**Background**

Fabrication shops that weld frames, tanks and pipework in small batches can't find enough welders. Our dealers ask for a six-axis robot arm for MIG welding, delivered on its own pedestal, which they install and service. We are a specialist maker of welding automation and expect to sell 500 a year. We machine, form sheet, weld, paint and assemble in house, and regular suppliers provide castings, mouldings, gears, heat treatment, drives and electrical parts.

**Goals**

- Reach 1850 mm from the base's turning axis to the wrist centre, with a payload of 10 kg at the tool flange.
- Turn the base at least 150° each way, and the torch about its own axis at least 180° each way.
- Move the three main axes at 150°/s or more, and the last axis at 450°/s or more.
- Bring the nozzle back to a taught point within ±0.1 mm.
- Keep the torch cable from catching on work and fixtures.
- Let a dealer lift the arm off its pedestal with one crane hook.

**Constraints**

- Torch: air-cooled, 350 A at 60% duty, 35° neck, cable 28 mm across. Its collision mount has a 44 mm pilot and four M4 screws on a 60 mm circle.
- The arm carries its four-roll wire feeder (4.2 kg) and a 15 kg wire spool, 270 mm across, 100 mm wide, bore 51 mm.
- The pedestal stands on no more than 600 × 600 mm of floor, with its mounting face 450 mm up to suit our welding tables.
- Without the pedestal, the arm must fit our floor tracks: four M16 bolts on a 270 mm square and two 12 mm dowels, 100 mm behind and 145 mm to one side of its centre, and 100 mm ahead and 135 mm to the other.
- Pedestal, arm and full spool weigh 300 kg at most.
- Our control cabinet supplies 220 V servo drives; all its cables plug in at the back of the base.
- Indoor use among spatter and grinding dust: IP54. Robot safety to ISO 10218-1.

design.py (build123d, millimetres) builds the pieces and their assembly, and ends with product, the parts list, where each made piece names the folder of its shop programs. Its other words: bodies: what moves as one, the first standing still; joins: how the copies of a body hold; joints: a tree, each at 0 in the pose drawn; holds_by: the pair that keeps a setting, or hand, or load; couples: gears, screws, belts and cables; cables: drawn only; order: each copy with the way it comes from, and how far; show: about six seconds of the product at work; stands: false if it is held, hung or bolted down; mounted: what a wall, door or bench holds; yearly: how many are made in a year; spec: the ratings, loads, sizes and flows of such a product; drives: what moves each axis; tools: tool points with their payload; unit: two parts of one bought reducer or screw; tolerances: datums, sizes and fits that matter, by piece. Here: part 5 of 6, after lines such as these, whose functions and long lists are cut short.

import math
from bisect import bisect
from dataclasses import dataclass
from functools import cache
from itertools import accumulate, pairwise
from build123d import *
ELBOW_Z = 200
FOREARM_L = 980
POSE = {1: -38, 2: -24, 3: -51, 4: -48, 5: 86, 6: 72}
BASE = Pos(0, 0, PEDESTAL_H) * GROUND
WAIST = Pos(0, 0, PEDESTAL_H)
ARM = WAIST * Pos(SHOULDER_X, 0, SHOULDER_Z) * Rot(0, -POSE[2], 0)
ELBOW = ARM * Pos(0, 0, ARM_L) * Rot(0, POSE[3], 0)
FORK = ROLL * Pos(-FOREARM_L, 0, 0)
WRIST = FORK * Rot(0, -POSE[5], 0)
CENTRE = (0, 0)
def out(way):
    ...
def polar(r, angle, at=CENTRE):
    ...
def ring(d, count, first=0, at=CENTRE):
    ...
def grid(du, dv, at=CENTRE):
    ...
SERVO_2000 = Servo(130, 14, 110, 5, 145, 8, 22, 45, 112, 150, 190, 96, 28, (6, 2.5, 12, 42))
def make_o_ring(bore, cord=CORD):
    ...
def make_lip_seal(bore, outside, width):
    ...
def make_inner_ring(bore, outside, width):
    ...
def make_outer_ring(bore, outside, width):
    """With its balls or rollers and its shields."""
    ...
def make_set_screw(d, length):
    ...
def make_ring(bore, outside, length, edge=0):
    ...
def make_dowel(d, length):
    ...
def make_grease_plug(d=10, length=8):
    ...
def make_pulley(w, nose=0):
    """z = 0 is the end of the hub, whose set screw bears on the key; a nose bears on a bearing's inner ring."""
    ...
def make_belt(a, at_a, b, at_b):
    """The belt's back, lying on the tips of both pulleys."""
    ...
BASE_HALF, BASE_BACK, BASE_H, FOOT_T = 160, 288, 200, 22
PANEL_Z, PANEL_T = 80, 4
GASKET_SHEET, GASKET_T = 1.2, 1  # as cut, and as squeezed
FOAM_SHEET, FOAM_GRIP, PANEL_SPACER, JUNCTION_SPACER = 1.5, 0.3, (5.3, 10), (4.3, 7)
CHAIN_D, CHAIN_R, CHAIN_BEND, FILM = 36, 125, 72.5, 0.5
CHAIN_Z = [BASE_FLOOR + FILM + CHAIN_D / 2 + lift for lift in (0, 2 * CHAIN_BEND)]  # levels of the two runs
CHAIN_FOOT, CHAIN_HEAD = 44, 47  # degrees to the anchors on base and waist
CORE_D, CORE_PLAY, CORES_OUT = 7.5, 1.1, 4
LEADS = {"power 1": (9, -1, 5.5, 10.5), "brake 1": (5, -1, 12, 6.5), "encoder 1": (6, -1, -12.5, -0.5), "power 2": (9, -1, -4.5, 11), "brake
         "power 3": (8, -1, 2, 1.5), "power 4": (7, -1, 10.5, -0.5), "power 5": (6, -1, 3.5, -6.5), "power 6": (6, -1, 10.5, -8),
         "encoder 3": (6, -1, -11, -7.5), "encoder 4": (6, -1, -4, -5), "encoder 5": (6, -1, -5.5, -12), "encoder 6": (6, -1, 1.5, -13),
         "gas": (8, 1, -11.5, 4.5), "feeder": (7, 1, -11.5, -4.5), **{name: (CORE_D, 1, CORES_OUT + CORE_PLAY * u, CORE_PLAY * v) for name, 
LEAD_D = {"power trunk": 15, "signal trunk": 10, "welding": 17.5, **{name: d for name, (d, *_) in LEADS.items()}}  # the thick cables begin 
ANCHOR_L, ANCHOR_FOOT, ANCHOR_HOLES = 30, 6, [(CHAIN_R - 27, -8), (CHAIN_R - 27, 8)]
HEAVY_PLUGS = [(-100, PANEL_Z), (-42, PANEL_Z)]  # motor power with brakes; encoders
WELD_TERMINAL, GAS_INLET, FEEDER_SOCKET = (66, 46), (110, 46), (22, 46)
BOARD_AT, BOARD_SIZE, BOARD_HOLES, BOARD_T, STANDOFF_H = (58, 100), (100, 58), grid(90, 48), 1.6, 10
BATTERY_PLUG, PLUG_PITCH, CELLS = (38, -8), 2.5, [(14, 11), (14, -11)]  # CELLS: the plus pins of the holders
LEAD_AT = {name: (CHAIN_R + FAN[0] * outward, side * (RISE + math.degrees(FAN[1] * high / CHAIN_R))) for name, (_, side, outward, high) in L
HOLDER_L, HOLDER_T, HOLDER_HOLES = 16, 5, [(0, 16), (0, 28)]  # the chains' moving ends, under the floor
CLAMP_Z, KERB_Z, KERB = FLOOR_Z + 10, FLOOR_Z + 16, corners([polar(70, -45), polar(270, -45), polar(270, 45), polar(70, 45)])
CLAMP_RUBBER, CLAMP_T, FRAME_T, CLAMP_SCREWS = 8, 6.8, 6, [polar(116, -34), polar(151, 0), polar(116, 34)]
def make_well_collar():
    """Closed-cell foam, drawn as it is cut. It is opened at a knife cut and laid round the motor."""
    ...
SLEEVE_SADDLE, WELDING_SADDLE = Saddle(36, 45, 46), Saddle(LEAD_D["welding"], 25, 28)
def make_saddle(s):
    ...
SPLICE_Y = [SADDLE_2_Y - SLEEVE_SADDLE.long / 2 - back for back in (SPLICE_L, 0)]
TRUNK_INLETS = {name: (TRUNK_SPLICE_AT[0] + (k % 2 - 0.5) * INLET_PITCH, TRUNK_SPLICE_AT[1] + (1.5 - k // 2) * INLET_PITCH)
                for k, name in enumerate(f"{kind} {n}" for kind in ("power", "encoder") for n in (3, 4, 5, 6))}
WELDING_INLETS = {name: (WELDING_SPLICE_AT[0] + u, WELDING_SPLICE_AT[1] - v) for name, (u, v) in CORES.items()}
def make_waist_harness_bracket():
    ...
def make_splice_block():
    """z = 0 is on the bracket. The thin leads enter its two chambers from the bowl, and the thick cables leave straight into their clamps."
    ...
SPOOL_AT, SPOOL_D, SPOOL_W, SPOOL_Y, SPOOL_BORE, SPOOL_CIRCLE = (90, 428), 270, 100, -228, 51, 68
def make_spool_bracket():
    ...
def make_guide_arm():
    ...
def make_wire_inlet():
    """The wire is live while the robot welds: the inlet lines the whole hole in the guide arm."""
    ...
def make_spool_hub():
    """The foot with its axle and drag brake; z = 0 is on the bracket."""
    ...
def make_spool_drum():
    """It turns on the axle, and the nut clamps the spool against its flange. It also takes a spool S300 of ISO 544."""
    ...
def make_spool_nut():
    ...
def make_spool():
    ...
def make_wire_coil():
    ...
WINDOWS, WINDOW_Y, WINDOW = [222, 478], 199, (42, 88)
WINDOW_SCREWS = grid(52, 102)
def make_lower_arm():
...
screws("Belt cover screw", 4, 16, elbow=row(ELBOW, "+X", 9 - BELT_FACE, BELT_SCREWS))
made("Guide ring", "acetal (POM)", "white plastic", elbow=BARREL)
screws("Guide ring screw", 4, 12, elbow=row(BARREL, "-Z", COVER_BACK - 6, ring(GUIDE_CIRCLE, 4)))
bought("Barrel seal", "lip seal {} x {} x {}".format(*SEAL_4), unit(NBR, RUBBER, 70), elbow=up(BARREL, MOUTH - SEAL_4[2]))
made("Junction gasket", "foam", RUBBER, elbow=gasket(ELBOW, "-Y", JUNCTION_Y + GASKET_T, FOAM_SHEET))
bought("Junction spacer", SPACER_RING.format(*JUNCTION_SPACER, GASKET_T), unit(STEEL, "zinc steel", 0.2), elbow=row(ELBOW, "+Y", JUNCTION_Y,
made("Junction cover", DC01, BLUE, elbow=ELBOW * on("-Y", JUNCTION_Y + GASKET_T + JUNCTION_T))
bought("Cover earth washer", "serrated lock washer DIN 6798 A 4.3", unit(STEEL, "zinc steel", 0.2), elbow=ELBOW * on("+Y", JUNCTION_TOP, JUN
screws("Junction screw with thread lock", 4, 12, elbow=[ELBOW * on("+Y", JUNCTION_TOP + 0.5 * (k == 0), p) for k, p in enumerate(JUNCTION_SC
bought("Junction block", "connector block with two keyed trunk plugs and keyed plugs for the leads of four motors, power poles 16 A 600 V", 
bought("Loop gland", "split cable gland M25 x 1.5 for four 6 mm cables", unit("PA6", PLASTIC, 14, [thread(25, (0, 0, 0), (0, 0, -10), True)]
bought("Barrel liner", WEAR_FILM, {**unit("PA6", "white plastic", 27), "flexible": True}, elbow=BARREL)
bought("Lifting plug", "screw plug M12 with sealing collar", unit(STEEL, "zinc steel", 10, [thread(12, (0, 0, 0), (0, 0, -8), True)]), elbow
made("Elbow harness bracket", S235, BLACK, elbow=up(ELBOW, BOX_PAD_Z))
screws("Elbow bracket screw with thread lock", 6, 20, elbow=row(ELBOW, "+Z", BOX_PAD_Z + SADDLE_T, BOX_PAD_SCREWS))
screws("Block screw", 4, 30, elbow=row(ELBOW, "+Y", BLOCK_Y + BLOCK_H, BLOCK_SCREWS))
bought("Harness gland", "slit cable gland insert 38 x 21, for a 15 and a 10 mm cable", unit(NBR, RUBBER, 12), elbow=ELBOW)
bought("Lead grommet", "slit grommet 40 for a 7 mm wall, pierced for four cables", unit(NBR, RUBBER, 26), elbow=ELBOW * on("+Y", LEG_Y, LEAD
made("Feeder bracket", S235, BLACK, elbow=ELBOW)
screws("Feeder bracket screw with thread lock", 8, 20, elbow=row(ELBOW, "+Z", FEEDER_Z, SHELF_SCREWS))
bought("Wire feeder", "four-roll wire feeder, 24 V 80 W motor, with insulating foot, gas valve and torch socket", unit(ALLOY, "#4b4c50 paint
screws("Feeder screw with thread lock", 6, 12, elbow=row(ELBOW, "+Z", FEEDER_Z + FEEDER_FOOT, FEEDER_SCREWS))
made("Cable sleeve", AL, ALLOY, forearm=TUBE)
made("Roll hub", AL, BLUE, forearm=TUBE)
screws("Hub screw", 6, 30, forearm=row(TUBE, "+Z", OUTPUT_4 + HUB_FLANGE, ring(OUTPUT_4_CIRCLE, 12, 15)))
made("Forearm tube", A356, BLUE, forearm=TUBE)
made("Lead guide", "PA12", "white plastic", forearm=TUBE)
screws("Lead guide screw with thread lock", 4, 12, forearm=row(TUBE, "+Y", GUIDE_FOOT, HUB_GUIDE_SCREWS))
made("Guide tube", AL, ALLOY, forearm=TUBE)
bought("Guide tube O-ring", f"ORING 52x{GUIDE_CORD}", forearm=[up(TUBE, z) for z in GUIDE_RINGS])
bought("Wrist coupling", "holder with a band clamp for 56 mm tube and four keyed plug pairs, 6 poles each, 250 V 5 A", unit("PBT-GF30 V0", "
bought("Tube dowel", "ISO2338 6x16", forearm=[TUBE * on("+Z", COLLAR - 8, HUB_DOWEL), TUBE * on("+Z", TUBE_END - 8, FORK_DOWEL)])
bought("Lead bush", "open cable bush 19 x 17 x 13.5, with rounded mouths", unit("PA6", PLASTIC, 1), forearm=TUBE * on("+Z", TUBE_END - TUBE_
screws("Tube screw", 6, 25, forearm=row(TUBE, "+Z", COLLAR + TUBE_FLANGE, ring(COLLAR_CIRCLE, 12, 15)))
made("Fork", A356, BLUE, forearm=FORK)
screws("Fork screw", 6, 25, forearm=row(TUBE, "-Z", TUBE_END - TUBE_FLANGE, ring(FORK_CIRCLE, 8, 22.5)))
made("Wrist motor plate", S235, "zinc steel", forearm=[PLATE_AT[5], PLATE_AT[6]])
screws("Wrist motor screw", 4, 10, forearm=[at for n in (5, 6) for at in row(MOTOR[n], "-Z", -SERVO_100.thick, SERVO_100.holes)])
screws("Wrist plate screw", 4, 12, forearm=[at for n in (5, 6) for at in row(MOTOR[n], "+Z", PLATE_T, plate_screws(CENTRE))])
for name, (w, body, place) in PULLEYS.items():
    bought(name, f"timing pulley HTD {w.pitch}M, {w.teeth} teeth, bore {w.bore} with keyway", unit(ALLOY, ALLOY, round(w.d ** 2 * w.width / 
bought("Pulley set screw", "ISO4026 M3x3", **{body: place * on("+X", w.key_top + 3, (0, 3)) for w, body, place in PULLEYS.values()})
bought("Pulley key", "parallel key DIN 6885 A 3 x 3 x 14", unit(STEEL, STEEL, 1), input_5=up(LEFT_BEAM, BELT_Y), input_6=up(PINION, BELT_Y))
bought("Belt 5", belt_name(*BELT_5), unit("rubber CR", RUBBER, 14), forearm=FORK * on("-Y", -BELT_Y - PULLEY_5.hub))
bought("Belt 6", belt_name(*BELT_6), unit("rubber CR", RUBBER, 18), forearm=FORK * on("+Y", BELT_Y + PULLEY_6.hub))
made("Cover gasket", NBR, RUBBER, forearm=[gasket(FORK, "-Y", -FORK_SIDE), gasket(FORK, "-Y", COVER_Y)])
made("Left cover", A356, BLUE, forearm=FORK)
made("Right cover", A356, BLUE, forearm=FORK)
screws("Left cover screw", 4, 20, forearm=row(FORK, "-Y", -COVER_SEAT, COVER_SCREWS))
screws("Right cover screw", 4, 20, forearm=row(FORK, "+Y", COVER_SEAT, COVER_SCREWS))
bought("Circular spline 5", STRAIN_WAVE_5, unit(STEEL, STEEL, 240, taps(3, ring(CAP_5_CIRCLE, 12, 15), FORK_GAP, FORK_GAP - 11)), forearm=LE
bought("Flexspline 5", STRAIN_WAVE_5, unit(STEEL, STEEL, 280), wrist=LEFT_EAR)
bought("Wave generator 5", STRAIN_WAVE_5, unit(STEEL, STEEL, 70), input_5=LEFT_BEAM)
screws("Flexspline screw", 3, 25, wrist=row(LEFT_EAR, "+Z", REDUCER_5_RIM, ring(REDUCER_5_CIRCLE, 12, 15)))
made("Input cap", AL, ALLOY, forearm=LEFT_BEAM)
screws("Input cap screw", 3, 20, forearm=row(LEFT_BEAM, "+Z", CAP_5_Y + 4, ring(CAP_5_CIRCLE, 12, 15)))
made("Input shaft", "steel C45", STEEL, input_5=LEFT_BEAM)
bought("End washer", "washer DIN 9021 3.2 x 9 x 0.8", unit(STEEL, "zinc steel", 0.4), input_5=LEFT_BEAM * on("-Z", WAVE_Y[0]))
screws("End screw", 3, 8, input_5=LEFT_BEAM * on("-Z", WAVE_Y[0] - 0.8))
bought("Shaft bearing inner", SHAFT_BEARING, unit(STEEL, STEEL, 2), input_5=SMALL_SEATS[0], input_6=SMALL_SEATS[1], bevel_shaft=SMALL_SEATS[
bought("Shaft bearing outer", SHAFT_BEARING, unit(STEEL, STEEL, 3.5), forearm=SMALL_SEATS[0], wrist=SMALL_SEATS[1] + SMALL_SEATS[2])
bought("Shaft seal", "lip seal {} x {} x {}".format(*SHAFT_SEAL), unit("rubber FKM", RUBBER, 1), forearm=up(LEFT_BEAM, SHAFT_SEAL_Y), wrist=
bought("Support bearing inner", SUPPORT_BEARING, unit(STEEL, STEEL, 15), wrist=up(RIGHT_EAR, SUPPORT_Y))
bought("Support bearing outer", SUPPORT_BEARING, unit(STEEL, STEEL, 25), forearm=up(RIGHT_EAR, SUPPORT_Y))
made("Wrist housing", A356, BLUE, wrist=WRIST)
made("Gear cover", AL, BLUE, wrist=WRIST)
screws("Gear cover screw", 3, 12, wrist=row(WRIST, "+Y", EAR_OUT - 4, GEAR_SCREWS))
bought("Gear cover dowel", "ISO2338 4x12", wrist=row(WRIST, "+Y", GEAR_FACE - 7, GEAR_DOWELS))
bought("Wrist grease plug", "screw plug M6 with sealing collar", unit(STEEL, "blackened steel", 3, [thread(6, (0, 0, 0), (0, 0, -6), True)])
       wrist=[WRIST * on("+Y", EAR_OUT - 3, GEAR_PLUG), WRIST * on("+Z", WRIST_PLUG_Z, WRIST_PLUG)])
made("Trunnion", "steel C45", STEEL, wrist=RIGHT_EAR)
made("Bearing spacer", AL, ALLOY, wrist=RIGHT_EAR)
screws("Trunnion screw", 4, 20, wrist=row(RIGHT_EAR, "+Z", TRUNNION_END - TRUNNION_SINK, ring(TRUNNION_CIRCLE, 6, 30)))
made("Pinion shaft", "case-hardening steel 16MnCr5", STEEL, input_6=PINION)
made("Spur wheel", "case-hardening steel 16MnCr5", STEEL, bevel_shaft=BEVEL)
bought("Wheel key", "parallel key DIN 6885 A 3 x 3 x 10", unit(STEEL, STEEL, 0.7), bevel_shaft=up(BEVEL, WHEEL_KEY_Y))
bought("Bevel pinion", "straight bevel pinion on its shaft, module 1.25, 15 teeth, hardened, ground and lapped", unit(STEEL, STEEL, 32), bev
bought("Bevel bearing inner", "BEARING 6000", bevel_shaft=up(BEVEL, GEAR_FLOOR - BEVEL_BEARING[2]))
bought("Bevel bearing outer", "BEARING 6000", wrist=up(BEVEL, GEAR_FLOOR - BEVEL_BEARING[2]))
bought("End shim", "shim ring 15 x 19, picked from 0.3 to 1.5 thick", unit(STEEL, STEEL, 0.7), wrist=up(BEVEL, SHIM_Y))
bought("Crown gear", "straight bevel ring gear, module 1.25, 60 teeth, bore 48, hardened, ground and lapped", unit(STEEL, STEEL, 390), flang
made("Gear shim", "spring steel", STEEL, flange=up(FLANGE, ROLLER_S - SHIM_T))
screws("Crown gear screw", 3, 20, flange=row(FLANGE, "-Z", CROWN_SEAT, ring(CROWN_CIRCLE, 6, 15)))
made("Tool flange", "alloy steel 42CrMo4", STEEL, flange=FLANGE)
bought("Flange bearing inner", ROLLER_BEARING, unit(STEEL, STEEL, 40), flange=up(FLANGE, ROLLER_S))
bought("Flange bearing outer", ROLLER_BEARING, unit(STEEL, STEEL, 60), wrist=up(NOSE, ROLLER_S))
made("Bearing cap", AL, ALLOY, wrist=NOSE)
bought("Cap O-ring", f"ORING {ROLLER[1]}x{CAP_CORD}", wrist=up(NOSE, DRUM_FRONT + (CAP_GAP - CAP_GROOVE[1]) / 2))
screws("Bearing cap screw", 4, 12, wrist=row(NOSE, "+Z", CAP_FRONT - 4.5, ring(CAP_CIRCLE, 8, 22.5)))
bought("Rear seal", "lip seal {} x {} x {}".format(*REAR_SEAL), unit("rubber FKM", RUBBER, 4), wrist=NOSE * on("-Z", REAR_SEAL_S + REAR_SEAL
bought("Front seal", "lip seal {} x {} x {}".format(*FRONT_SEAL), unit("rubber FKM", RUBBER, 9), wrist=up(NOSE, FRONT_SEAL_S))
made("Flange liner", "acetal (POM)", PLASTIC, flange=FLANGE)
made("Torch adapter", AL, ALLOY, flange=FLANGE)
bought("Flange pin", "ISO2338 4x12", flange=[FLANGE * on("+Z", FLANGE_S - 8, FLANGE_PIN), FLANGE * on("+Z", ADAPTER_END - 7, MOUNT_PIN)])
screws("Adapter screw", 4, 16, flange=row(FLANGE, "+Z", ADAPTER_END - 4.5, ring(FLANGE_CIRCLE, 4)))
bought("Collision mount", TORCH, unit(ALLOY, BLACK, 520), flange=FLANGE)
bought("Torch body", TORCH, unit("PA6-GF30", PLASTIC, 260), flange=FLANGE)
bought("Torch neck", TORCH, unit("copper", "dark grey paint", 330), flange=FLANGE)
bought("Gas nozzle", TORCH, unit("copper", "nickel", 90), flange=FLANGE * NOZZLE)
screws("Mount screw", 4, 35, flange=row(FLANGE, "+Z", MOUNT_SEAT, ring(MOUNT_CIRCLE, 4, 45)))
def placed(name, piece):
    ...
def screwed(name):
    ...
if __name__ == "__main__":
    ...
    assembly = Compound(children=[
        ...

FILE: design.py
        *placed("Well collar", make_well_collar()),  # Well collar
        *placed("Waist harness bracket", make_waist_harness_bracket()),  # Waist harness bracket
        *screwed("Waist bracket screw with thread lock"),  # Waist bracket screw with thread lock
        *placed("Sleeve clamp", make_saddle(SLEEVE_SADDLE)),  # Sleeve clamp
        *screwed("Sleeve clamp screw with thread lock"),  # Sleeve clamp screw with thread lock
        *placed("Welding cable clamp", make_saddle(WELDING_SADDLE)),  # Welding cable clamp
        *screwed("Welding cable clamp screw with thread lock"),  # Welding cable clamp screw with thread lock
        *placed("Splice block", make_splice_block()),  # Splice block
        *screwed("Splice block screw with thread lock"),  # Splice block screw with thread lock
        *placed("Spool bracket", make_spool_bracket()),  # Spool bracket
        *screwed("Spool bracket screw with thread lock"),  # Spool bracket screw with thread lock
        *placed("Guide arm", make_guide_arm()),  # Guide arm
        *screwed("Guide arm screw"),  # Guide arm screw
        *placed("Wire inlet", make_wire_inlet()),  # Wire inlet
        *placed("Spool hub", make_spool_hub()),  # Spool hub
        *placed("Spool drum", make_spool_drum()),  # Spool drum
        *screwed("Spool hub screw"),  # Spool hub screw
        *placed("Spool", make_spool()),  # Spool
        *placed("Wire coil", make_wire_coil()),  # Wire coil
        *placed("Spool nut", make_spool_nut()),  # Spool nut
        *placed("Lower arm", make_lower_arm()),  # Lower arm
        *placed("Cable plate", make_cable_plate()),  # Cable plate
        *placed("Harness grommet", make_harness_grommet()),  # Harness grommet
        *placed("Cable clip", make_cable_clip()),  # Cable clip
        *placed("Bundle clamp", make_bundle_clamp()),  # Bundle clamp
        *screwed("Cable plate screw with thread lock"),  # Cable plate screw with thread lock
        *placed("Elbow", make_elbow()),  # Elbow
        *placed("Reducer 4 case", make_reducer_4_case()),  # Reducer 4 case
        *placed("Reducer 4 output", make_reducer_4_output()),  # Reducer 4 output
        *placed("Wave generator 4", make_wave_generator_4()),  # Wave generator 4
        *screwed("Case screw 4"),  # Case screw 4
        *placed("Hollow pulley", make_hollow_pulley()),  # Hollow pulley
        *screwed("Hollow pulley screw"),  # Hollow pulley screw
        *placed("Motor plate 4", make_motor_plate_4()),  # Motor plate 4
        *screwed("Plate screw 4"),  # Plate screw 4
        *screwed("Motor screw 4"),  # Motor screw 4
        *placed("Belt 4", make_belt(*BELT_4)),  # Belt 4
        *placed("Belt cover", make_belt_cover()),  # Belt cover
        *screwed("Belt cover screw"),  # Belt cover screw
        *placed("Guide ring", make_guide_ring()),  # Guide ring
        *screwed("Guide ring screw"),  # Guide ring screw
        *placed("Barrel seal", make_lip_seal(*SEAL_4)),  # Barrel seal
        *placed("Junction gasket", make_junction_gasket()),  # Junction gasket
        *placed("Junction spacer", make_ring(*JUNCTION_SPACER, GASKET_T)),  # Junction spacer
        *placed("Junction cover", make_junction_cover()),  # Junction cover
        *placed("Cover earth washer", make_ring(4.3, 8, 0.5)),  # Cover earth washer
        *screwed("Junction screw with thread lock"),  # Junction screw with thread lock
        *placed("Junction block", make_junction_block()),  # Junction block
        *placed("Loop gland", make_loop_gland()),  # Loop gland
        *placed("Barrel liner", make_barrel_liner()),  # Barrel liner
        *placed("Lifting plug", make_grease_plug(12)),  # Lifting plug
        *placed("Elbow harness bracket", make_elbow_harness_bracket()),  # Elbow harness bracket
        *screwed("Elbow bracket screw with thread lock"),  # Elbow bracket screw with thread lock
        *screwed("Block screw"),  # Block screw
        *placed("Harness gland", make_gland()),  # Harness gland
        *placed("Lead grommet", make_lead_grommet()),  # Lead grommet
        *placed("Feeder bracket", make_feeder_bracket()),  # Feeder bracket
        *screwed("Feeder bracket screw with thread lock"),  # Feeder bracket screw with thread lock
        *placed("Wire feeder", make_feeder()),  # Wire feeder
        *screwed("Feeder screw with thread lock"),  # Feeder screw with thread lock
        *placed("Cable sleeve", make_cable_sleeve()),  # Cable sleeve
        *placed("Roll hub", make_roll_hub()),  # Roll hub
        *screwed("Hub screw"),  # Hub screw
        *placed("Lead guide", make_lead_guide()),  # Lead guide
        *screwed("Lead guide screw with thread lock"),  # Lead guide screw with thread lock
        *placed("Forearm tube", make_forearm_tube()),  # Forearm tube
        *placed("Guide tube", make_guide_tube()),  # Guide tube
        *placed("Guide tube O-ring", make_o_ring(52, GUIDE_CORD)),  # Guide tube O-ring
        *placed("Wrist coupling", make_wrist_coupling()),  # Wrist coupling
        *placed("Tube dowel", make_dowel(6, 16)),  # Tube dowel
        *placed("Lead bush", make_lead_bush()),  # Lead bush
        *screwed("Tube screw"),  # Tube screw
        *placed("Fork", make_fork()),  # Fork
        *screwed("Fork screw"),  # Fork screw
        *placed("Wrist motor plate", make_wrist_motor_plate()),  # Wrist motor plate
        *screwed("Wrist motor screw"),  # Wrist motor screw
        *screwed("Wrist plate screw"),  # Wrist plate screw
        *placed("Motor pulley 4", make_pulley(PINION_4)),  # Motor pulley 4
        *placed("Motor pulley 5", make_pulley(PINION_5)),  # Motor pulley 5
        *placed("Motor pulley 6", make_pulley(PINION_6)),  # Motor pulley 6
        *placed("Input pulley 5", make_pulley(PULLEY_5, BELT_Y - TRUNNION_END)),  # Input pulley 5
        *placed("Input pulley 6", make_pulley(PULLEY_6, BELT_Y - TRUNNION_END)),  # Input pulley 6
        *placed("Pulley set screw", make_set_screw(3, 3)),  # Pulley set screw
        *placed("Pulley key", make_key(PULLEY_KEY_L)),  # Pulley key
        *placed("Belt 5", make_belt(*BELT_5)),  # Belt 5
        *placed("Belt 6", make_belt(*BELT_6)),  # Belt 6
        *placed("Cover gasket", make_cover_gasket()),  # Cover gasket
        *placed("Left cover", make_left_cover()),  # Left cover
        *placed("Right cover", make_right_cover()),  # Right cover
        *screwed("Left cover screw"),  # Left cover screw
        *screwed("Right cover screw"),  # Right cover screw
        *placed("Circular spline 5", make_reducer_5_spline()),  # Circular spline 5
        *placed("Flexspline 5", make_reducer_5_output()),  # Flexspline 5
        *placed("Wave generator 5", make_wave_generator_5()),  # Wave generator 5
        *screwed("Flexspline screw"),  # Flexspline screw
        *placed("Input cap", make_input_cap()),  # Input cap
        *screwed("Input cap screw"),  # Input cap screw
        *placed("Input shaft", make_input_shaft()),  # Input shaft
        *placed("End washer", make_ring(3.2, 9, 0.8)),  # End washer
        *screwed("End screw"),  # End screw
        *placed("Shaft bearing inner", make_inner_ring(*SMALL_BEARING)),  # Shaft bearing inner
        *placed("Shaft bearing outer", make_outer_ring(*SMALL_BEARING)),  # Shaft bearing outer
        *placed("Shaft seal", make_lip_seal(*SHAFT_SEAL)),  # Shaft seal
        *placed("Support bearing inner", make_inner_ring(*SUPPORT)),  # Support bearing inner
        *placed("Support bearing outer", make_outer_ring(*SUPPORT)),  # Support bearing outer
        *placed("Wrist housing", make_wrist_housing()),  # Wrist housing
        *placed("Gear cover", make_gear_cover()),  # Gear cover
        *screwed("Gear cover screw"),  # Gear cover screw
        *placed("Gear cover dowel", make_dowel(4, 12)),  # Gear cover dowel
        *placed("Wrist grease plug", make_grease_plug(6, 6)),  # Wrist grease plug
        *placed("Trunnion", make_trunnion()),  # Trunnion
        *placed("Bearing spacer", make_bearing_spacer()),  # Bearing spacer
        *screwed("Trunnion screw"),  # Trunnion screw
        *placed("Pinion shaft", make_pinion_shaft()),  # Pinion shaft
        *placed("Spur wheel", make_spur_wheel()),  # Spur wheel
        *placed("Wheel key", make_key(KEY_L)),  # Wheel key
        *placed("Bevel pinion", make_bevel_pinion()),  # Bevel pinion
        *placed("Bevel bearing inner", make_inner_ring(*BEVEL_BEARING)),  # Bevel bearing inner
        *placed("Bevel bearing outer", make_outer_ring(*BEVEL_BEARING)),  # Bevel bearing outer
        *placed("End shim", make_ring(15, SMALL_BEARING[1] - 0.1, END_SHIM)),  # End shim
        *placed("Crown gear", make_crown_gear()),  # Crown gear
        *placed("Gear shim", make_gear_shim()),  # Gear shim
        *screwed("Crown gear screw"),  # Crown gear screw
        *placed("Tool flange", make_tool_flange()),  # Tool flange
        *placed("Flange bearing inner", make_inner_ring(*ROLLER)),  # Flange bearing inner
        *placed("Flange bearing outer", make_outer_ring(*ROLLER)),  # Flange bearing outer
        *placed("Bearing cap", make_bearing_cap()),  # Bearing cap
        *placed("Cap O-ring", make_o_ring(ROLLER[1], CAP_CORD)),  # Cap O-ring
        *screwed("Bearing cap screw"),  # Bearing cap screw
        *placed("Rear seal", make_lip_seal(*REAR_SEAL)),  # Rear seal
        *placed("Front seal", make_lip_seal(*FRONT_SEAL)),  # Front seal
        *placed("Flange liner", make_flange_liner()),  # Flange liner
        *placed("Torch adapter", make_torch_adapter()),  # Torch adapter
        *placed("Flange pin", make_dowel(4, 12)),  # Flange pin
        *screwed("Adapter screw"),  # Adapter screw
        *placed("Collision mount", make_collision_mount()),  # Collision mount
        *placed("Torch body", make_torch_body()),  # Torch body
        *placed("Torch neck", make_torch_neck()),  # Torch neck
        *placed("Gas nozzle", make_gas_nozzle()),  # Gas nozzle
        *screwed("Mount screw"),  # Mount screw
    ])


# ---------------------------------------------------------------- product
def point(frame, *at):
    return [round(v, 3) for v in (frame * Pos(*at)).position]


def heading(frame, *way):
    way = out(way[0]) if isinstance(way[0], str) else Vector(*way).normalized()
    return [round(v, 6) for v in (frame * Pos(way)).position - frame.position]

def copies(*names):
    """Every copy of each piece named; a name that ends in a number after a hyphen is that one copy."""
    return [c for name in names for c in ([f"{name}-{k + 1}" for k in range(len(PLACES[name]))] if name in PLACES else [name])]


def some(name, first, last):
    return [f"{name}-{k}" for k in range(first, last + 1)]


def put(frame, way, travel, *names):
    return {"put": copies(*names), "from": heading(frame, way), "travel": travel}


def moved(frame, names, *moves):
    """Straight moves from the place outward, in the frame's own directions."""
    return {"put": copies(*names), "path": [[round(v * Vector(*m).length, 3) for v in heading(frame, *m)] for m in moves]}


def group(name, first, *then):
    return {"group": name, "steps": [{"put": copies(*first)}, *then]}


def servo(n):
    size, k = {1: ("2 kW", 1), 2: ("2 kW", 2), 3: ("1 kW", 1), 4: ("400 W", 1), 5: ("100 W", 1), 6: ("100 W", 2)}[n]
    return [f"{part} {size}-{k}" for part in ("Stator", "Rotor", "Brake", "Encoder")]


def bearing(name, k=1):
    return f"{name} bearing inner-{k}", f"{name} bearing outer-{k}"


def bumpers(*numbers):
    return [put(PLACES["Bumper"][k - 1][1], "+Z", 90, f"Bumper plate-{k}", f"Bumper-{k}") for k in numbers]


def bond(k, travel):
    return [put(PLACES[name][k - 1][1], "+Z", travel, f"{name}-{k}") for name in ("Bonding washer", "Bonding earth lug", "Bonding screw")]


def reducer_group(n):
    return group(f"reducer {n}", [f"Reducer {n} case", f"Reducer {n} carrier"], put(CASE[n], "-Z", 40, f"Case O-ring {n}"), put(CASE[n], "+Z", 15, f"Carrier O-ring {n}"))


def motor_group(n):
    return group(f"motor {n}", servo(n), put(MOTOR[n], "+Z", 50, f"Reducer {n} input gear"), put(MOTOR[n], "+Z", 45, f"Input gear screw-{n}"))


def wrist_motor_group(n):
    k = n - 4
    return group(f"motor {n}", servo(n), put(MOTOR[n], "+Z", 35, f"Wrist motor plate-{k}"), put(MOTOR[n], "-Z", 115, *some("Wrist motor screw", 4 * k - 3, 4 * k)),
                 put(MOTOR[n], "+Z", 30, f"Motor pulley {n}"), put(MOTOR[n], "+X", 15, f"Pulley set screw-{k + 1}"))


ORDER = [
    {"put": ["Floor plate-1"]}, put(BASE, "+Z", 30, "Column"), put(BASE, "+Z", 30, "Top plate"), put(BASE, "+Z", 30, "Base dowel"),
    reducer_group(1),
    group("waist", ["Waist"], put(WAIST, "-Z", 40, "@reducer 1"), put(WAIST, "-Z", 90, "Case screw 1"), put(WAIST, "-Z", 120, "Hub liner"), put(WAIST, "-Z", 120, "Chain holder"), put(WAIST, "-Z", 120, "Holder screw with thread lock"),
          put(WAIST, "-Z", 90, "Buffer core", "Stop buffer"), put(WAIST, "-Z", 120, "Buffer screw")),
    group("panel", ["Connector panel"], put(PANEL_AT, "+Z", 40, "Power connector", "Heavy connector"), put(PANEL_AT, "+Z", 50, "Connector screw"), put(PANEL_AT, "+Z", 40, "Welding terminal", "Gas coupling", "Feeder socket", "Earth screw"),
          put(PANEL_AT, "-Z", 40, "Bulkhead nut"), *(put(PANEL_AT, "-Z", 20, f"Earth {part}") for part in ("lock washer", "lug-1", "lug-2", "nut")),
          put(PANEL_AT, "-Z", 30, "Board post"), put(PANEL_AT, "-Z", 30, "Battery board"), put(PANEL_AT, "-Z", 30, "Board screw")),
    # The leads go down through the clamp's frame and the waist's slot, panel ends first, and their chains are clipped into the holders.
    # While the waist hangs above the base, the chains are laid in and the anchors are closed on the leads.
    group("turntable", ["Base"], put(BASE, "+Z", 50, "Stop finger"), put(BASE, "+Z", 60, "Stop screw"), *bond(1, 200), put(BASE, "+Z", 200, "Base liner"), put(BASE, "+Z", 20, "Waist seal"),
          put(BASE, "+Z", 200, "Floor liner"), *(moved(PLACES[name][0][1], [name], (0, 0, 90), (-20, 0, 0), (0, 0, 110)) for name in ("Right chain anchor", "Left chain anchor")), put(BASE, "+Z", 200, "Anchor screw with thread lock"),
          put(BASE, "+Z", 130, "@waist"), put(BASE, "-Z", 130, "Carrier screw 1", "Grease plug-1", "Drain plug")),
    put(BASE, "+Z", 40, "@turntable"),
    moved(BASE, ["Base washer-1"], (0, 0, 10), (-100, -100, 0)), moved(BASE, ["Base washer-2"], (0, 0, 10), (0, -120, 0)), moved(BASE, ["Base washer-3"], (0, 0, 10), (0, 120, 0)), moved(BASE, ["Base washer-4"], (0, 0, 10), (-100, 100, 0)),
    moved(BASE, ["Base bolt-1"], (0, 0, 50), (-100, -100, 0)), moved(BASE, ["Base bolt-2"], (0, 0, 50), (0, -120, 0)), moved(BASE, ["Base bolt-3"], (0, 0, 50), (0, 120, 0)), moved(BASE, ["Base bolt-4"], (0, 0, 50), (-100, 100, 0)),
    put(PANEL_AT, "+Z", 30, "Panel gasket"), put(PANEL_AT, "+Z", 30, "Panel spacer"), put(PANEL_AT, "+Z", 50, "@panel"), put(PANEL_AT, "+Z", 60, "Panel screw"),
    put(WAIST, "+Z", 200, "Harness clamp"), put(WAIST, "+Z", 200, "Clamp spacer"), put(WAIST, "+Z", 200, "Clamp frame"), put(WAIST, "+Z", 200, "Clamp screw with thread lock"), *bond(2, 200),
    motor_group(1), moved(WAIST, ["@motor 1"], (0, 0, 76), (30, 0, 0), (0, 0, 420)), put(WAIST, "+Z", 440, "Motor screw 1", "Grease plug-3", "Grease plug-4"), {"put": ["Well collar-1"], "in_place": "opened"},
    reducer_group(2), put(WAIST, "+Y", 200, "@reducer 2"), put(WAIST, "+Y", 160, "Case screw 2"), *bumpers(1, 2),
    motor_group(2), put(WAIST, "-Y", 270, "@motor 2"), put(WAIST, "-Y", 230, "Motor screw 2"),
    put(WAIST, "+Z", 320, "Grease plug-2", "Lifting eye"),
    put(ARM, "+Y", 140, "Lower arm"), put(ARM, "+Y", 130, "Carrier screw 2", "Grease plug-5"),
    reducer_group(3),
    # The seal goes onto the hub first, then the guide with the loop of the wrist leads. The loop goes into the barrel with the hub, its tails drawn ahead through the gland's hole;
    # a split shim under the collar presses the seal home.
    group("hub", ["Roll hub"], put(TUBE, "+Z", 20, "Tube dowel-1"), put(TUBE, "-Z", 120, "Barrel seal"), put(TUBE, "+Y", 40, "Lead guide"), put(TUBE, "+Y", 40, "Lead guide screw with thread lock")),
    group("guide tube", ["Guide tube"], put(TUBE, "-Z", 15, "Guide tube O-ring-1"), put(TUBE, "+Z", 15, "Guide tube O-ring-2")),
    group("elbow", ["Elbow"], put(ELBOW, "+Y", 90, "@reducer 3"), put(ELBOW, "+Y", 80, "Case screw 3"), *bumpers(3, 4),
          put(BARREL, "+Z", 190, "Reducer 4 case", "Reducer 4 output", "Wave generator 4"), put(BARREL, "-Z", 200, "Case screw 4"),
          put(BARREL, "-Z", 150, "Hollow pulley"), put(BARREL, "-Z", 170, "Hollow pulley screw"), put(ELBOW, "+X", 160, "Motor plate 4"), put(ELBOW, "+X", 160, "Plate screw 4"),
          put(ELBOW, "+X", 30, "Grease plug-7"), put(ELBOW, "-Y", 140, "Lead grommet"), put(BARREL, "+Z", 230, "Cable sleeve"), put(BARREL, "+Z", 130, "Barrel liner"), put(TUBE, "+Z", 120, "@hub"), put(TUBE, "+Z", 150, "Hub screw"),
          put(TUBE, "+Z", 130, "@guide tube"), put(TUBE, "+Z", 290, "Wrist coupling"), put(ELBOW, "+Y", 70, "Loop gland"), put(ELBOW, "+Z", 20, "Lifting plug")),
    put(ARM, "-Y", 330, "@elbow"), put(ARM, "+Y", 130, "Carrier screw 3", "Grease plug-6"),
    motor_group(3), put(ELBOW, "-Y", 270, "@motor 3"), put(ELBOW, "-Y", 220, "Motor screw 3"),
    group("motor 4", servo(4), put(MOTOR[4], "+Z", 35, "Motor pulley 4"), put(MOTOR[4], "+X", 30, "Pulley set screw-1")),
    put(ELBOW, "-X", 230, "@motor 4"), put(ELBOW, "-X", 200, "Motor screw 4"), put(ELBOW, "+X", 40, "Belt 4"),
    group("belt cover", ["Belt cover"], put(ELBOW, "+X", 25, "Guide ring"), put(ELBOW, "+X", 25, "Guide ring screw")),
    put(ELBOW, "+X", 150, "@belt cover"), put(ELBOW, "+X", 150, "Belt cover screw"),
    group("flange", ["Tool flange"], put(FLANGE, "-Z", 55, *bearing("Flange")), put(FLANGE, "-Z", 50, "Gear shim"), put(FLANGE, "-Z", 50, "Crown gear"), put(FLANGE, "-Z", 55, "Crown gear screw")),
    group("bevel shaft", ["Bevel pinion"], put(BEVEL, "+Z", 35, *bearing("Bevel")), put(BEVEL, "+X", 20, "Wheel key"), put(BEVEL, "+Z", 25, "Spur wheel"), put(BEVEL, "+Z", 15, *bearing("Shaft", 5))),
    group("gear cover", ["Gear cover"], put(BEVEL, "-Z", 15, "End shim")),
    group("wrist", ["Wrist housing"], put(NOSE, "+Z", 55, "Rear seal"), put(BEVEL, "+Z", 40, "@bevel shaft"), put(BEVEL, "+Z", 20, "Gear cover dowel"), put(BEVEL, "+Z", 20, "@gear cover"), put(BEVEL, "+Z", 25, "Gear cover screw", "Wrist grease plug-1"),
          put(WRIST, "+Z", 20, "Wrist grease plug-2"),
          put(NOSE, "+Z", 60, "@flange"), put(NOSE, "+Z", 25, "Cap O-ring"), put(NOSE, "+Z", 30, "Bearing cap"), put(NOSE, "+Z", 35, "Bearing cap screw"), put(NOSE, "+Z", 20, "Front seal"),
          put(LEFT_EAR, "+Z", 40, "Circular spline 5", "Flexspline 5"), put(LEFT_EAR, "+Z", 45, "Flexspline screw")),
    group("input 5", ["Input cap"], put(LEFT_BEAM, "-Z", 15, *bearing("Shaft", 1)), put(LEFT_BEAM, "+Z", 20, "Shaft seal-1"), put(LEFT_BEAM, "+Z", 15, *bearing("Shaft", 2)), put(LEFT_BEAM, "-Z", 50, "Input shaft"), put(LEFT_BEAM, "-Z", 20, "Wave generator 5"),
          put(LEFT_BEAM, "-Z", 15, "End washer"), put(LEFT_BEAM, "-Z", 15, "End screw"), put(LEFT_BEAM, "+X", 35, "Pulley key-1"), put(LEFT_BEAM, "+Z", 30, "Input pulley 5"), put(LEFT_BEAM, "+X", 35, "Pulley set screw-4")),
    group("trunnion", ["Trunnion"], put(RIGHT_EAR, "-Z", 25, *bearing("Support")), put(RIGHT_EAR, "-Z", 20, "Bearing spacer"), put(RIGHT_EAR, "-Z", 15, *bearing("Shaft", 3)), put(RIGHT_EAR, "+Z", 20, "Shaft seal-2"),
          put(RIGHT_EAR, "+Z", 15, *bearing("Shaft", 4)), put(RIGHT_EAR, "-Z", 50, "Pinion shaft"),
          put(PINION, "+X", 35, "Pulley key-2")),
    wrist_motor_group(5), wrist_motor_group(6),
    # The forearm's four leads are pushed through the bush from the tube's side, motor plug first. With the forearm 80 short of home they are plugged into the coupling; their slack then bows round the guide tube.
    group("tube", ["Forearm tube"], put(TUBE, "+Z", 25, "Lead bush")),
    group("forearm", ["Fork"], put(FORK, "+X", 20, "Tube dowel-2"), put(FORK, "+X", 20, "@tube"), put(FORK, "+X", 300, "Fork screw"), put(FORK, "-X", 160, "@wrist"),
          put(FORK, "-Y", 50, "@input 5"), put(FORK, "-Y", 50, "Input cap screw"), put(FORK, "+Y", 50, "@trunnion"), put(FORK, "+Y", 55, "Trunnion screw"),
          put(FORK, "+Y", 30, "Input pulley 6"), put(PINION, "+X", 60, "Pulley set screw-5"),
          put(FORK, "-Y", 130, "@motor 5"), put(FORK, "+Y", 130, "@motor 6"), put(FORK, "-Y", 40, *some("Wrist plate screw", 1, 2)), put(FORK, "+Y", 40, *some("Wrist plate screw", 3, 4)),
          put(FORK, "-Y", 25, "Belt 5"), put(FORK, "+Y", 25, "Belt 6")),
    put(TUBE, "+Z", 290, "@forearm"), *(moved(TUBE, [f"Tube screw-{k}"], (0, 0, 40), (2 * u, 2 * v, 0)) for k, (u, v) in enumerate(ring(COLLAR_CIRCLE, 12, 15), 1)),
    put(FORK, "-Y", 30, "Cover gasket-1"), put(FORK, "-Y", 35, "Left cover"), put(FORK, "-Y", 45, "Left cover screw"),
    put(FORK, "+Y", 30, "Cover gasket-2"), put(FORK, "+Y", 35, "Right cover"), put(FORK, "+Y", 45, "Right cover screw"),
    put(ARM, "+Y", 30, "Cable plate"), put(ARM, "+Y", 30, "Harness grommet"), put(ARM, "+Y", 30, "Cable clip", "Bundle clamp"), put(ARM, "+Y", 45, "Cable plate screw with thread lock"), *bond(3, 45),
    put(ELBOW, "+Y", 40, "Junction block", "Harness gland"), put(ELBOW, "+Y", 50, "Block screw"),
    put(ELBOW, "+Y", 20, "Junction gasket"), put(ELBOW, "+Y", 20, "Junction spacer"), put(ELBOW, "+Y", 20, "Junction cover"), put(ELBOW, "+Y", 20, "Cover earth washer"), put(ELBOW, "+Y", 30, "Junction screw with thread lock"),
    put(ELBOW, "+Z", 60, "Elbow harness bracket"), put(ELBOW, "+Z", 60, "Elbow bracket screw with thread lock"), put(WAIST, "+Z", 60, "Waist harness bracket"), put(WAIST, "+Z", 60, "Waist bracket screw with thread lock"),
    *(step for name in ("Sleeve clamp", "Welding cable clamp") for k, (_, at) in enumerate(PLACES[name], 1) for step in (put(at, "+Z", 50, f"{name}-{k}"), put(at, "+Z", 55, *some(f"{name} screw with thread lock", 2 * k - 1, 2 * k)))),
    put(SPLICE, "+Z", 60, "Splice block"), put(SPLICE, "+Z", 60, "Splice block screw with thread lock"),
    moved(ELBOW, ["Feeder bracket"], (0, 0, 5), (140, 0, 0)), put(ELBOW, "+Z", 200, "Feeder bracket screw with thread lock"), put(ELBOW, "+Z", 190, "Wire feeder"), put(ELBOW, "+Z", 190, "Feeder screw with thread lock"),
    put(WAIST, "+Z", 320, "Spool bracket"), put(WAIST, "+Z", 320, "Spool bracket screw with thread lock"), put(GUIDE, "+Z", 30, "Guide arm"), put(GUIDE, "-Z", 30, "Guide arm screw"), put(GUIDE, "+Z", 45, "Wire inlet"),
    put(SPINDLE, "+Z", 120, "Spool hub", "Spool drum"), put(SPINDLE, "+Z", 150, "Spool hub screw"), put(SPINDLE, "+Z", 130, "Spool", "Wire coil"), put(SPINDLE, "+Z", 25, "Spool nut"),
    put(FLANGE, "+Z", 20, "Flange pin-1"), put(FLANGE, "+Z", 70, "Flange liner"), put(FLANGE, "+Z", 20, "Torch adapter"), put(FLANGE, "+Z", 30, "Adapter screw", "Flange pin-2"),
    put(FLANGE, "+Z", 30, "Collision mount", "Torch body", "Torch neck", "Gas nozzle"), put(FLANGE, "+Z", 75, "Mount screw"),
]

def eased(points, longest=math.inf):
    """(point, heading) along a line whose corners are bent as gently as its legs allow."""
    p = [Vector(*c) for c in points]
    ways = [(b - a).normalized() for a, b in pairwise(p)]
    angles = [0, *(a.get_angle(b) for a, b in pairwise(ways)), 0]
    tans = [math.tan(math.radians(a / 2)) for a in angles]
    radii = [(b - a).length / max(s + t, 1e-6) for (a, b), (s, t) in zip(pairwise(p), pairwise(tans))]
    path = [(p[0], ways[0])]
    for k in range(1, len(p)):
        r, count = min(radii[k - 1:k + 1]), math.ceil(angles[k] / 30)
        last, start = path[-1][0], p[k] - ways[k - 1] * (r * tans[k])
        pieces = max(1, math.ceil((start - last).length / longest)) * ((start - last).length > 1.5)
        path += [(last + (start - last) * (j / pieces), ways[k - 1]) for j in range(1, pieces + 1)]
        for j in range(1, count + 1):
            side, a = (ways[k] - ways[k - 1] * ways[k].dot(ways[k - 1])).normalized(), math.radians(angles[k] * j / count)
            path.append((start + (ways[k - 1] * math.sin(a) + side * (1 - math.cos(a))) * r, ways[k - 1] * math.cos(a) + side * math.sin(a)))
    return path


def run(body, frame, *points):
    return [[body, point(frame, *p), heading(frame, *way)] for p, way in eased(points)]


def coil(body, frame, *points):
    """A run round the frame's z, through corners (radius, angle, z)."""
    r = points[0][0]
    turned_by = [(frame * Rot(0, 0, math.degrees(p.Y / r)), p, way) for p, way in eased([(a, r * math.radians(b), z) for a, b, z in points], r / 2)]
    return [[body, point(at, p.X, 0, p.Z), heading(at, *way)] for at, p, way in turned_by]


def cable(d, finish, *runs):
    points = [p for part in runs for p in part]
    return {"d": d, "finish": finish, "through": [a for a, b in pairwise(points) if math.dist(a[1], b[1]) > 1.5] + points[-1:]}


PANEL_IN = BASE_BACK + GASKET_T + PANEL_T
PLUG_BACK, FITTING_BACK = PANEL_IN - 18, PANEL_IN - 26
LOOP_1 = 137  # where the chains begin to roll at home
LOOP_4, HOOD_R = 232, 22  # the same for the wrist's loop, which turns forward inside the hub
ABOVE_SLOT, OUTSIDE_ARM, INSIDE_ARM, CLIP_AT = CLAMP_Z + CLAMP_T, BUNDLE_Y, 148, (WINDOW_SCREWS[1][0] + CLIP_OFFSET, WINDOW_Y + CABLE_PLATE_T + CLIP_T + CLIP_D / 2)
# The leads cross the box in bundles. Each bundle: its middle at the panel, its middle in the chain, and the corner between them
IN_BOX = {"power": ((PLUG_BACK, HEAVY_PLUGS[0][0], 62), CENTRE, (185, -52, 45)), "encoder": ((PLUG_BACK, HEAVY_PLUGS[1][0] - 4, 86), CENTRE, (186, -33, 84)),
          "welding": ((FITTING_BACK, *WELD_TERMINAL), (CORES_OUT, 0), (199, 63, 48)), "gas": ((FITTING_BACK, *GAS_INLET), LEADS["gas"][2:], (190, 47, 23)),
          "feeder": ((FITTING_BACK, *FEEDER_SOCKET), LEADS["feeder"][2:], (218, 26, 42))}
IN_BOWL = {"gas": (116, 96, 305), "feeder": (89, 63, 291), "earth": (84, 95, 292)}  # the corners between clamp and sleeve
TO_SPLICE = {"power": (35, 26), "encoder": (14, 22), "welding": (22, 34)}  # and those above the clamp and ahead of the splice block


def arc(length, r=CHAIN_R):
    return math.degrees(length / r)


def in_chain(side, first, last, outward=0, wide=0):
    """Along a chain from an angle on the base to one on the waist: the lower run, the rolling bend and the upper run."""
    r, low, high = CHAIN_R + outward, CHAIN_Z[0] - wide, CHAIN_Z[1] + wide
    turn = side * (LOOP_1 + arc(CHAIN_BEND) + arc(wide, r)) + POSE[1] / 2
    start = turn - side * arc(CHAIN_BEND + wide, r)
    return (coil("base", BASE, (r, side * first, low), (r, turn, low), (r, turn, high), (r, start, high))
            + coil("waist", WAIST, (r, side * (CHAIN_HEAD + 25), high), (r, side * last, high)))


def through_base(name):
    """From the panel through its anchor and its chain, and up through the waist's slot and its clamp."""
    (_, side, outward, wide), ((x, y, z), (u, v), corner) = LEADS[name], IN_BOX[name.split()[0].replace("brake", "power")]
    r, high, head, anchor = CHAIN_R + outward, CHAIN_Z[1] + wide, CHAIN_HEAD - arc(HOLDER_L / 2), side * CHAIN_FOOT
    before = lambda length: (*polar(length, anchor - side * 90, polar(CHAIN_R + u, anchor)), CHAIN_Z[0] - v)
    bundle = run("base", BASE, before(-ANCHOR_L / 2), before(0)) + run("base", BASE, before(ANCHOR_L / 2), before(55), corner, (x - 30, y, z), (x, y, z))
    return (backward(beside(bundle, BASE * Rot(0, 0, anchor), outward - u, 0, v - wide)) + in_chain(side, CHAIN_FOOT + arc(3 * ANCHOR_L), head, outward, wide)
            + coil("waist", WAIST, (r, side * head, high), (*LEAD_AT[name], high), (*LEAD_AT[name], ABOVE_SLOT)))


def in_waist(name, rise, *points):
    at = polar(*LEAD_AT[name])
    return through_base(name) + run("waist", WAIST, (*at, ABOVE_SLOT), *[(*at, rise)] * bool(rise), *points)


def to_splice(name, x, z):
    """From the panel to its inlet in the splice block. The upper leads take the wider bend."""
    rise, ahead = (length + z / 2 for length in TO_SPLICE[name.split()[0]])
    return in_waist(name, ABOVE_SLOT + rise, *(point(WAIST.inverse() * SPLICE, x, SPLICE_Y[0] - before, z) for before in (ahead, 0)))


def in_saddle(frame, place, saddle, side):
    """The middle of a clamp's inner (-1) or outer (1) face."""
    x, y, z = point(frame.inverse() * place, 0, 0, saddle.high / 2)
    return x, y + side * saddle.long / 2, z


def from_clamp(body, frame, clamps, saddle, y, *points):
    """Straight outward through a clamp, and on round a corner that stands off the arm."""
    inner, outer = (in_saddle(frame, clamps[body], saddle, side) for side in (-1, 1))
    return run(body, frame, inner, outer)[:1] + run(body, frame, outer, (outer[0], y, outer[2]), *points)


def backward(line):
    return [[body, at, [-w for w in way]] for body, at, way in line[::-1]]


# Across axes 2 and 3 the leads lie in corrugated sleeves, which are clamped at both ends; the welding cable has loops of its own further out. All are long enough for the whole range.
SLEEVE_ENDS = CLAMPED[0][1] + 6, CLAMPED[1][1] - 6
SLEEVE_2 = (from_clamp("waist", WAIST, SLEEVE_CLAMPS, SLEEVE_SADDLE, 332, (-65, 298, 359))
            + run("lower_arm", ARM, (-4, 253, 70), (0, OUTSIDE_ARM, 98), (0, OUTSIDE_ARM, SLEEVE_ENDS[0])))
SLEEVE_3 = (run("lower_arm", ARM, (0, OUTSIDE_ARM, SLEEVE_ENDS[1]), (0, OUTSIDE_ARM, 547), (14, 256, 597))
            + backward(from_clamp("elbow", ELBOW, SLEEVE_CLAMPS, SLEEVE_SADDLE, 293, (16, 290, 102))))
WELDING_2 = from_clamp("waist", WAIST, WELDING_CLAMPS, WELDING_SADDLE, 325, (10, 325, 299)) + run("lower_arm", ARM, (37, 282, 21), (*CLIP_AT, 124), (*CLIP_AT, 160))
WELDING_3 = run("lower_arm", ARM, (*CLIP_AT, 540), (*CLIP_AT, 580), (45, 216, 636)) + backward(from_clamp("elbow", ELBOW, WELDING_CLAMPS, WELDING_SADDLE, 290, (47, 290, 169)))


def beside(line, frame, *offset):
    """A lead that keeps its place in a bundle along the bundle's centre line; the offset is in the frame where the line begins."""
    offset, last, points = Vector(point(frame, *offset)) - frame.position, Vector(line[0][2]), []
    for body, at, way in line:
        offset -= (last + Vector(way)) * (offset.dot(Vector(way)) / (1 + last.dot(Vector(way))))
        points.append([body, [round(v, 3) for v in Vector(at) + offset], way])
        last = Vector(way)
    return points


def local(frame, stop):
    return tuple(point(frame.inverse(), *stop[1]))


def to_shoulder(name, *start):
    """From these points in the waist into the lower sleeve, and along it. The trunks begin at its mouth."""
    along = beside(SLEEVE_2[::-1], ARM, *BUNDLE[name], 0)[::-1]
    x, y, z = local(WAIST, along[0])
    return (run("waist", WAIST, *start, IN_BOWL[name], (x, y - 50, z), (x, y, z)) if start else []) + along[:-1]


def to_elbow(name, ahead, *points):
    """From the lower sleeve through the lower arm and the upper sleeve, and on from the elbow's clamp."""
    x, lane = BUNDLE[name]
    low, high = WINDOWS[0] + lane, WINDOWS[1] - lane
    outer, middle, inner = OUTSIDE_ARM + lane, WINDOW_Y + CABLE_PLATE_T / 2, INSIDE_ARM + lane
    inside = (run("lower_arm", ARM, (x, outer, low - outer + middle), (x, outer, low), (x, middle, low)) + run("lower_arm", ARM, (x, middle, low), (x, inner, low), (x, inner, high), (x, middle, high))
              + run("lower_arm", ARM, (x, middle, high), (x, outer, high), (x, outer, high + outer - middle)))
    upper = beside(SLEEVE_3, ARM, *BUNDLE[name], 0)[1:]
    u, v, w = local(ELBOW, upper[-1])
    return inside + upper + run("elbow", ELBOW, (u, v, w), (u, v - ahead, w), *points)[1:]


def plug(n, kind, frame, ahead=0, aside=CENTRE):
    """Where a motor's power or encoder plug takes its lead, in that frame."""
    x, y, z = getattr(SERVO[n], kind + "_plug")
    return tuple(point(frame.inverse() * MOTOR[n], x + ahead, y + aside[0], z + aside[1]))


def into(n, kind, frame, ahead, aside=CENTRE):
    return plug(n, kind, frame, ahead, aside), plug(n, kind, frame, 0, aside)


def to_junction(name, ahead, corner):
    at = TRUNK_Y, TRUNK_Z[name]
    return to_shoulder(name) + to_elbow(name, ahead, (corner, *at), (GLAND_X[1], *at)) + run("elbow", ELBOW, (GLAND_X[0], *at), (BLOCK_BACK, *at))


def to_feeder(name, corner):
    (x, y, z), at = FEEDER_PORTS[name], polar(*LEAD_AT[name])
    return through_base(name) + to_shoulder(name, (*at, ABOVE_SLOT), (*at, ABOVE_SLOT + 30)) + to_elbow(name, 10, corner, (x - 40, y, z), (x, y, z))


def elbow_lead(n, kind, y, corner, past_barrel, outside, ahead):
    """From the junction block down through the elbow's leg and out of its grommet."""
    d, u, v = ELBOW_LEADS[n, kind]
    x, z = LEAD_HOLE[0] + u, LEAD_HOLE[1] + v
    inside = run("elbow", ELBOW, (BLOCK_BACK, y, LEAD_PLUGS[n]), (corner, y, LEAD_PLUGS[n]), past_barrel, (x, -4, z), (x, LEG_Y + 9, z))
    return cable(d, POWER if kind == "power" else SIGNAL, inside, run("elbow", ELBOW, (x, LEG_Y - 8, z), (x, outside, z), *into(n, kind, ELBOW, ahead)))


def wrist_loop(outward, wide, finish):
    """From the junction block through the gland, round the roll hub in a rolling loop, and through the guide to the coupling."""
    r, rear, front, start = LOOP_R + outward, LOOP_4_Z[0] - wide, LOOP_4_Z[1] + wide, LOOP_4 - POSE[4] / 2
    turn, y, z = start + arc((front - rear) / 2, r), LOOP_GLAND_Y + LOOP_GLAND_H + HOOD_R + wide - 1, ELBOW_Z - r
    dive = [polar(DIVE_R + outward, DIVE_AT - a, DIVE_CENTRE) for a in (0, 90)]
    corner, ahead = polar(DIVE_R + outward, DIVE_AT - 90, dive[0]), polar(HOOD_R - wide, DIVE_AT - 180, dive[1])
    return cable(WRIST_LEAD, finish, run("elbow", ELBOW, (BLOCK_BACK, y, z), (-rear, y, z), (-rear, 0, z)),
                 coil("elbow", BARREL, (r, 90, rear), (r, turn, rear), (r, turn, front), (r, start, front)), coil("forearm", TUBE, (r, DIVE_AT + 20, front), (r, DIVE_AT, front)),
                 run("forearm", TUBE, (*dive[0], front), (*corner, front), (*dive[1], front)), run("forearm", TUBE, (*dive[1], front), (*ahead, front), (*ahead, COUPLING_Z[0])))


# From the fork back to the coupling: the bow is about 110 longer than the straight way
SLACK = (run("forearm", TUBE, (0, -LEAD_WAY[1], TUBE_END + 18), (0, -LEAD_WAY[1], TUBE_END - 14))
         + coil("forearm", TUBE, (LEAD_WAY[1], -90, TUBE_END - 14), (LEAD_WAY[1], -90, TUBE_END - 40), (COUPLING_R, 150, 390), (COUPLING_R, 150, 345), (COUPLING_R, COUPLING_AT, COUPLING_Z[1] + 24), (COUPLING_R, COUPLING_AT, COUPLING_Z[1]))[1:])


def forearm_lead(u, v, finish, *points):
    """From the coupling round the guide tube, and through the bush to its motor."""
    along = backward(beside(SLACK, FORK, 0, u * LEAD_PITCH / 2, v * LEAD_PITCH / 2))
    return cable(WRIST_LEAD, finish, along, run("forearm", FORK, local(FORK, along[-1]), *points))


def from_lug(frame, lug, ahead):
    """The end of a lug's barrel, and a point ahead of it."""
    return [point(frame.inverse() * lug, 0, 19 + along, 3) for along in (0, ahead)]


def battery_lead(pin, finish):
    (u, v), (x, y, z) = BATTERY_PLUG, BATTERY_AT
    on_board = lambda height: point(BASE.inverse() * BOARD, u, v - PLUG_PITCH * pin, height)
    return cable(1.6, finish, run("base", BASE, on_board(BOARD_T + 5), on_board(42), (x - 37, y, z + 3 * pin), (x, y, z + 3 * pin)))


EARTH_AT, BATTERY_AT = ((PLUG_BACK, y + 8, z + v) for (y, z), v in zip(HEAVY_PLUGS, (34, 24)))
LUGS_AT = {body: up(at, 0.6) for body, at in BONDS.items()}
POWER, SIGNAL, HOSE, EARTH_WIRE = "black rubber", "#2b2b2e rubber", "#3a3f46 rubber", "#9bbf2f rubber"
FEEDER_LEAD = (FEEDER_MOTOR[0] + 15, -80)
COIL_R = SPOOL_D / 2 - 12

# Rails. All come from the cabinet, which holds the six drives, the brake relays and the two-circuit emergency stop; the stop cuts the drives and drops the brakes.
#   Motor phases: 220 V from each axis's drive, through the power connector: a 40 A pole a phase for motors 1 to 3, a 10 A pole for motors 4 to 6; 16 A poles in the junction block.
#   The cabinet's breaker guards the supply, and each drive trips on its motor's overload.
#   Earth: from the power connector to the panel's stud, and on to the base. Every motor lead has an earth core to its motor's frame, which earths the casting that it is screwed to;
#   a lead of its own bonds the lower arm to the waist, and a serrated washer the junction cover to the elbow.
#   Brakes: 24 V, 3.4 A in all, one relay output each, through the power connector.  Encoders: 5 V, 0.9 A in all, one RS-485 input of its drive each, through the heavy connector.
#   Encoder back-up: 3.6 V, 0.5 mA, from the battery board.  Welding: 350 A from the welding source, through the welding terminal.  Feeder: 24 V, 4 A, through the feeder socket.
# Gas: coupling, hose, the feeder's valve, torch cable, nozzle; the passages inside these bought units aren't drawn
# Loads.  Motors 1, 2: 10 A, 25 A peak; a lead of 4 x 2.5 mm2 and a brake pair of 0.5 mm2 into one plug, and their own encoder leads.
#   Motor 3: 5 A, 13 A peak; motor 4: 2.8 A, 8 A peak; motors 5, 6: 1.1 A, 3.3 A peak. Each has a six-core lead for phases, earth and brake (1, 0.5, 0.34 and 0.34 mm2) and an encoder lead
#   up to the splice block; from there they are on the power trunk and the signal trunk, and go on from the junction block.
#   Feeder motor, gas valve and the torch's collision switch: feeder control cable; the switch's pair runs on in the torch cable.
CABLES = [
    cable(LEAD_D["power 1"], POWER, in_waist("power 1", 0, *into(1, "power", WAIST, LEAD_AT["power 1"][0] - SERVO_2000.power_plug[0], (3, 0)))),
    cable(LEAD_D["brake 1"], POWER, in_waist("brake 1", 0, *into(1, "power", WAIST, LEAD_AT["brake 1"][0] - SERVO_2000.power_plug[0], (-3, -7)))),
    cable(LEAD_D["encoder 1"], SIGNAL, in_waist("encoder 1", 300, *into(1, "encoder", WAIST, 35))),
    cable(LEAD_D["power 2"], POWER, in_waist("power 2", 253, (70, -108, 330), (-30, -103, 350), *into(2, "power", WAIST, 45, (0, -4)))),
    cable(LEAD_D["brake 2"], POWER, in_waist("brake 2", 254, (66, -100, 330), (-30, -95, 350), *into(2, "power", WAIST, 45, (0, 5)))),
    cable(LEAD_D["encoder 2"], SIGNAL, in_waist("encoder 2", 330, (100, -110, 350), (-30, -150, 365), *into(2, "encoder", WAIST, 42))),
    *(cable(LEAD_D[name], POWER if "power" in name else SIGNAL, to_splice(name, *at)) for name, at in TRUNK_INLETS.items()),  # motors 3 to 6 across axis 1
    cable(LEAD_D["power trunk"], POWER, to_junction("power trunk", 32, -58)),  # 24 cores for motors 3 to 6, with their brakes and earths
    cable(LEAD_D["signal trunk"], SIGNAL, to_junction("signal trunk", 11, -43)),  # 12 screened pairs
    cable(LEAD_D["gas"], HOSE, to_feeder("gas", (-35, 74, 231))),  # shielding gas
    cable(LEAD_D["feeder"], SIGNAL, to_feeder("feeder", (-54, 94, 226))),  # feeder control
    *(cable(CORE_D, POWER, to_splice(name, *at)) for name, at in WELDING_INLETS.items()),  # welding current across axis 1, 7 x 10 mm2
    cable(LEAD_D["welding"], POWER, WELDING_2, WELDING_3,
          run("elbow", ELBOW, local(ELBOW, WELDING_3[-1]), (SADDLE_3_AT[0], 106, local(ELBOW, WELDING_3[-1])[2]), (WELD_LUG[0], 81, ELBOW_Z), WELD_LUG)),  # welding cable, 70 mm2
    elbow_lead(3, "power", 97, -105, (-129, 29, 113), -119, 110),
    elbow_lead(3, "encoder", 87, -128, (-136, 46, 115), -99, 50),
    elbow_lead(4, "power", 97, -133, (-108, 62, 132), -68, 13),
    elbow_lead(4, "encoder", 87, -128, (-110, 56, 119), -81, 61),
    # The wrist leads are made for constant flexing down to 5 diameters: 6 x 0.34 mm2 for phases, earth and brake, and three screened pairs for each encoder.
    *(wrist_loop(outward, wide, POWER if wide > 0 else SIGNAL) for outward, wide in grid(LEAD_PITCH, LEAD_PITCH)),
    forearm_lead(-1, -1, POWER, (413, -3, 39), (376, -25, 43), (358, -33, 54), *into(5, "power", FORK, 16)),
    forearm_lead(1, -1, SIGNAL, (401, 3, 39), (364, 13, 34), (338, 14, 38), *into(5, "encoder", FORK, 17)),
    forearm_lead(1, 1, POWER, (407, 3, 45), *into(6, "power", FORK, 17)),
    forearm_lead(-1, 1, SIGNAL, (410, -3, 45), *into(6, "encoder", FORK, 14)),
    cable(4, EARTH_WIRE, run("base", BASE, EARTH_AT, (245, *EARTH_AT[1:]), (245, -14, 50), *from_lug(BASE, up(EARTH, 0.6), 24)[::-1])),  # protective earth
    cable(4, EARTH_WIRE, run("base", BASE, *from_lug(BASE, JUMPER, 16), (215, -20, 135), (185, -5, 22), *from_lug(BASE, LUGS_AT["base"], 14)[::-1])),  # on to the base
    cable(4, EARTH_WIRE, to_shoulder("earth", *from_lug(WAIST, LUGS_AT["waist"], 12)),
          run("lower_arm", ARM, *((BUNDLE["earth"][0], OUTSIDE_ARM + BUNDLE["earth"][1], z) for z in (SLEEVE_ENDS[0], 190)), (-28, 235, 215), *from_lug(ARM, LUGS_AT["lower_arm"], 20)[::-1])),  # to the lower arm
    cable(6, POWER, run("elbow", ELBOW, (*FEEDER_LEAD, 232), (*FEEDER_LEAD, 290), (215, -50, 290), (250, -8, 226), (208, -8, 226))),  # the feeder's motor lead
    battery_lead(0, "red rubber"), battery_lead(1, "black rubber"),  # encoder back-up
    cable(28, POWER, run("elbow", ELBOW, (FEEDER_OUT, 0, ELBOW_Z), (-60, 0, ELBOW_Z)), run("forearm", FORK, (FOREARM_L - MOUTH, 0, 0), (FORK_L, 0, 0)),
          run("forearm", FORK, (FORK_L, 0, 0), (400, 0, 0), (285, 0, -110), (135, 0, 95), *(point(FORK.inverse() * FLANGE, 0, 0, s) for s in (-62, 32)))[:-2],
          run("flange", FLANGE, (0, 0, 45), (0, 0, MOUNT_END - 16))),  # torch cable: current, gas, wire liner and the collision switch's pair; its sag under the fork is the slack for axis 5
    *(cable(BUNDLE_D, "#3a3f46 plastic", sleeve) for sleeve in (SLEEVE_2, SLEEVE_3)),  # slit corrugated sleeves
    *(cable(CHAIN_D, PLASTIC, in_chain(side, CHAIN_FOOT + arc(ANCHOR_L / 2), CHAIN_HEAD + arc(HOLDER_L / 2))) for side in (1, -1)),  # cable chains R72.5 for rotary motion, greased; drawn as round sleeves
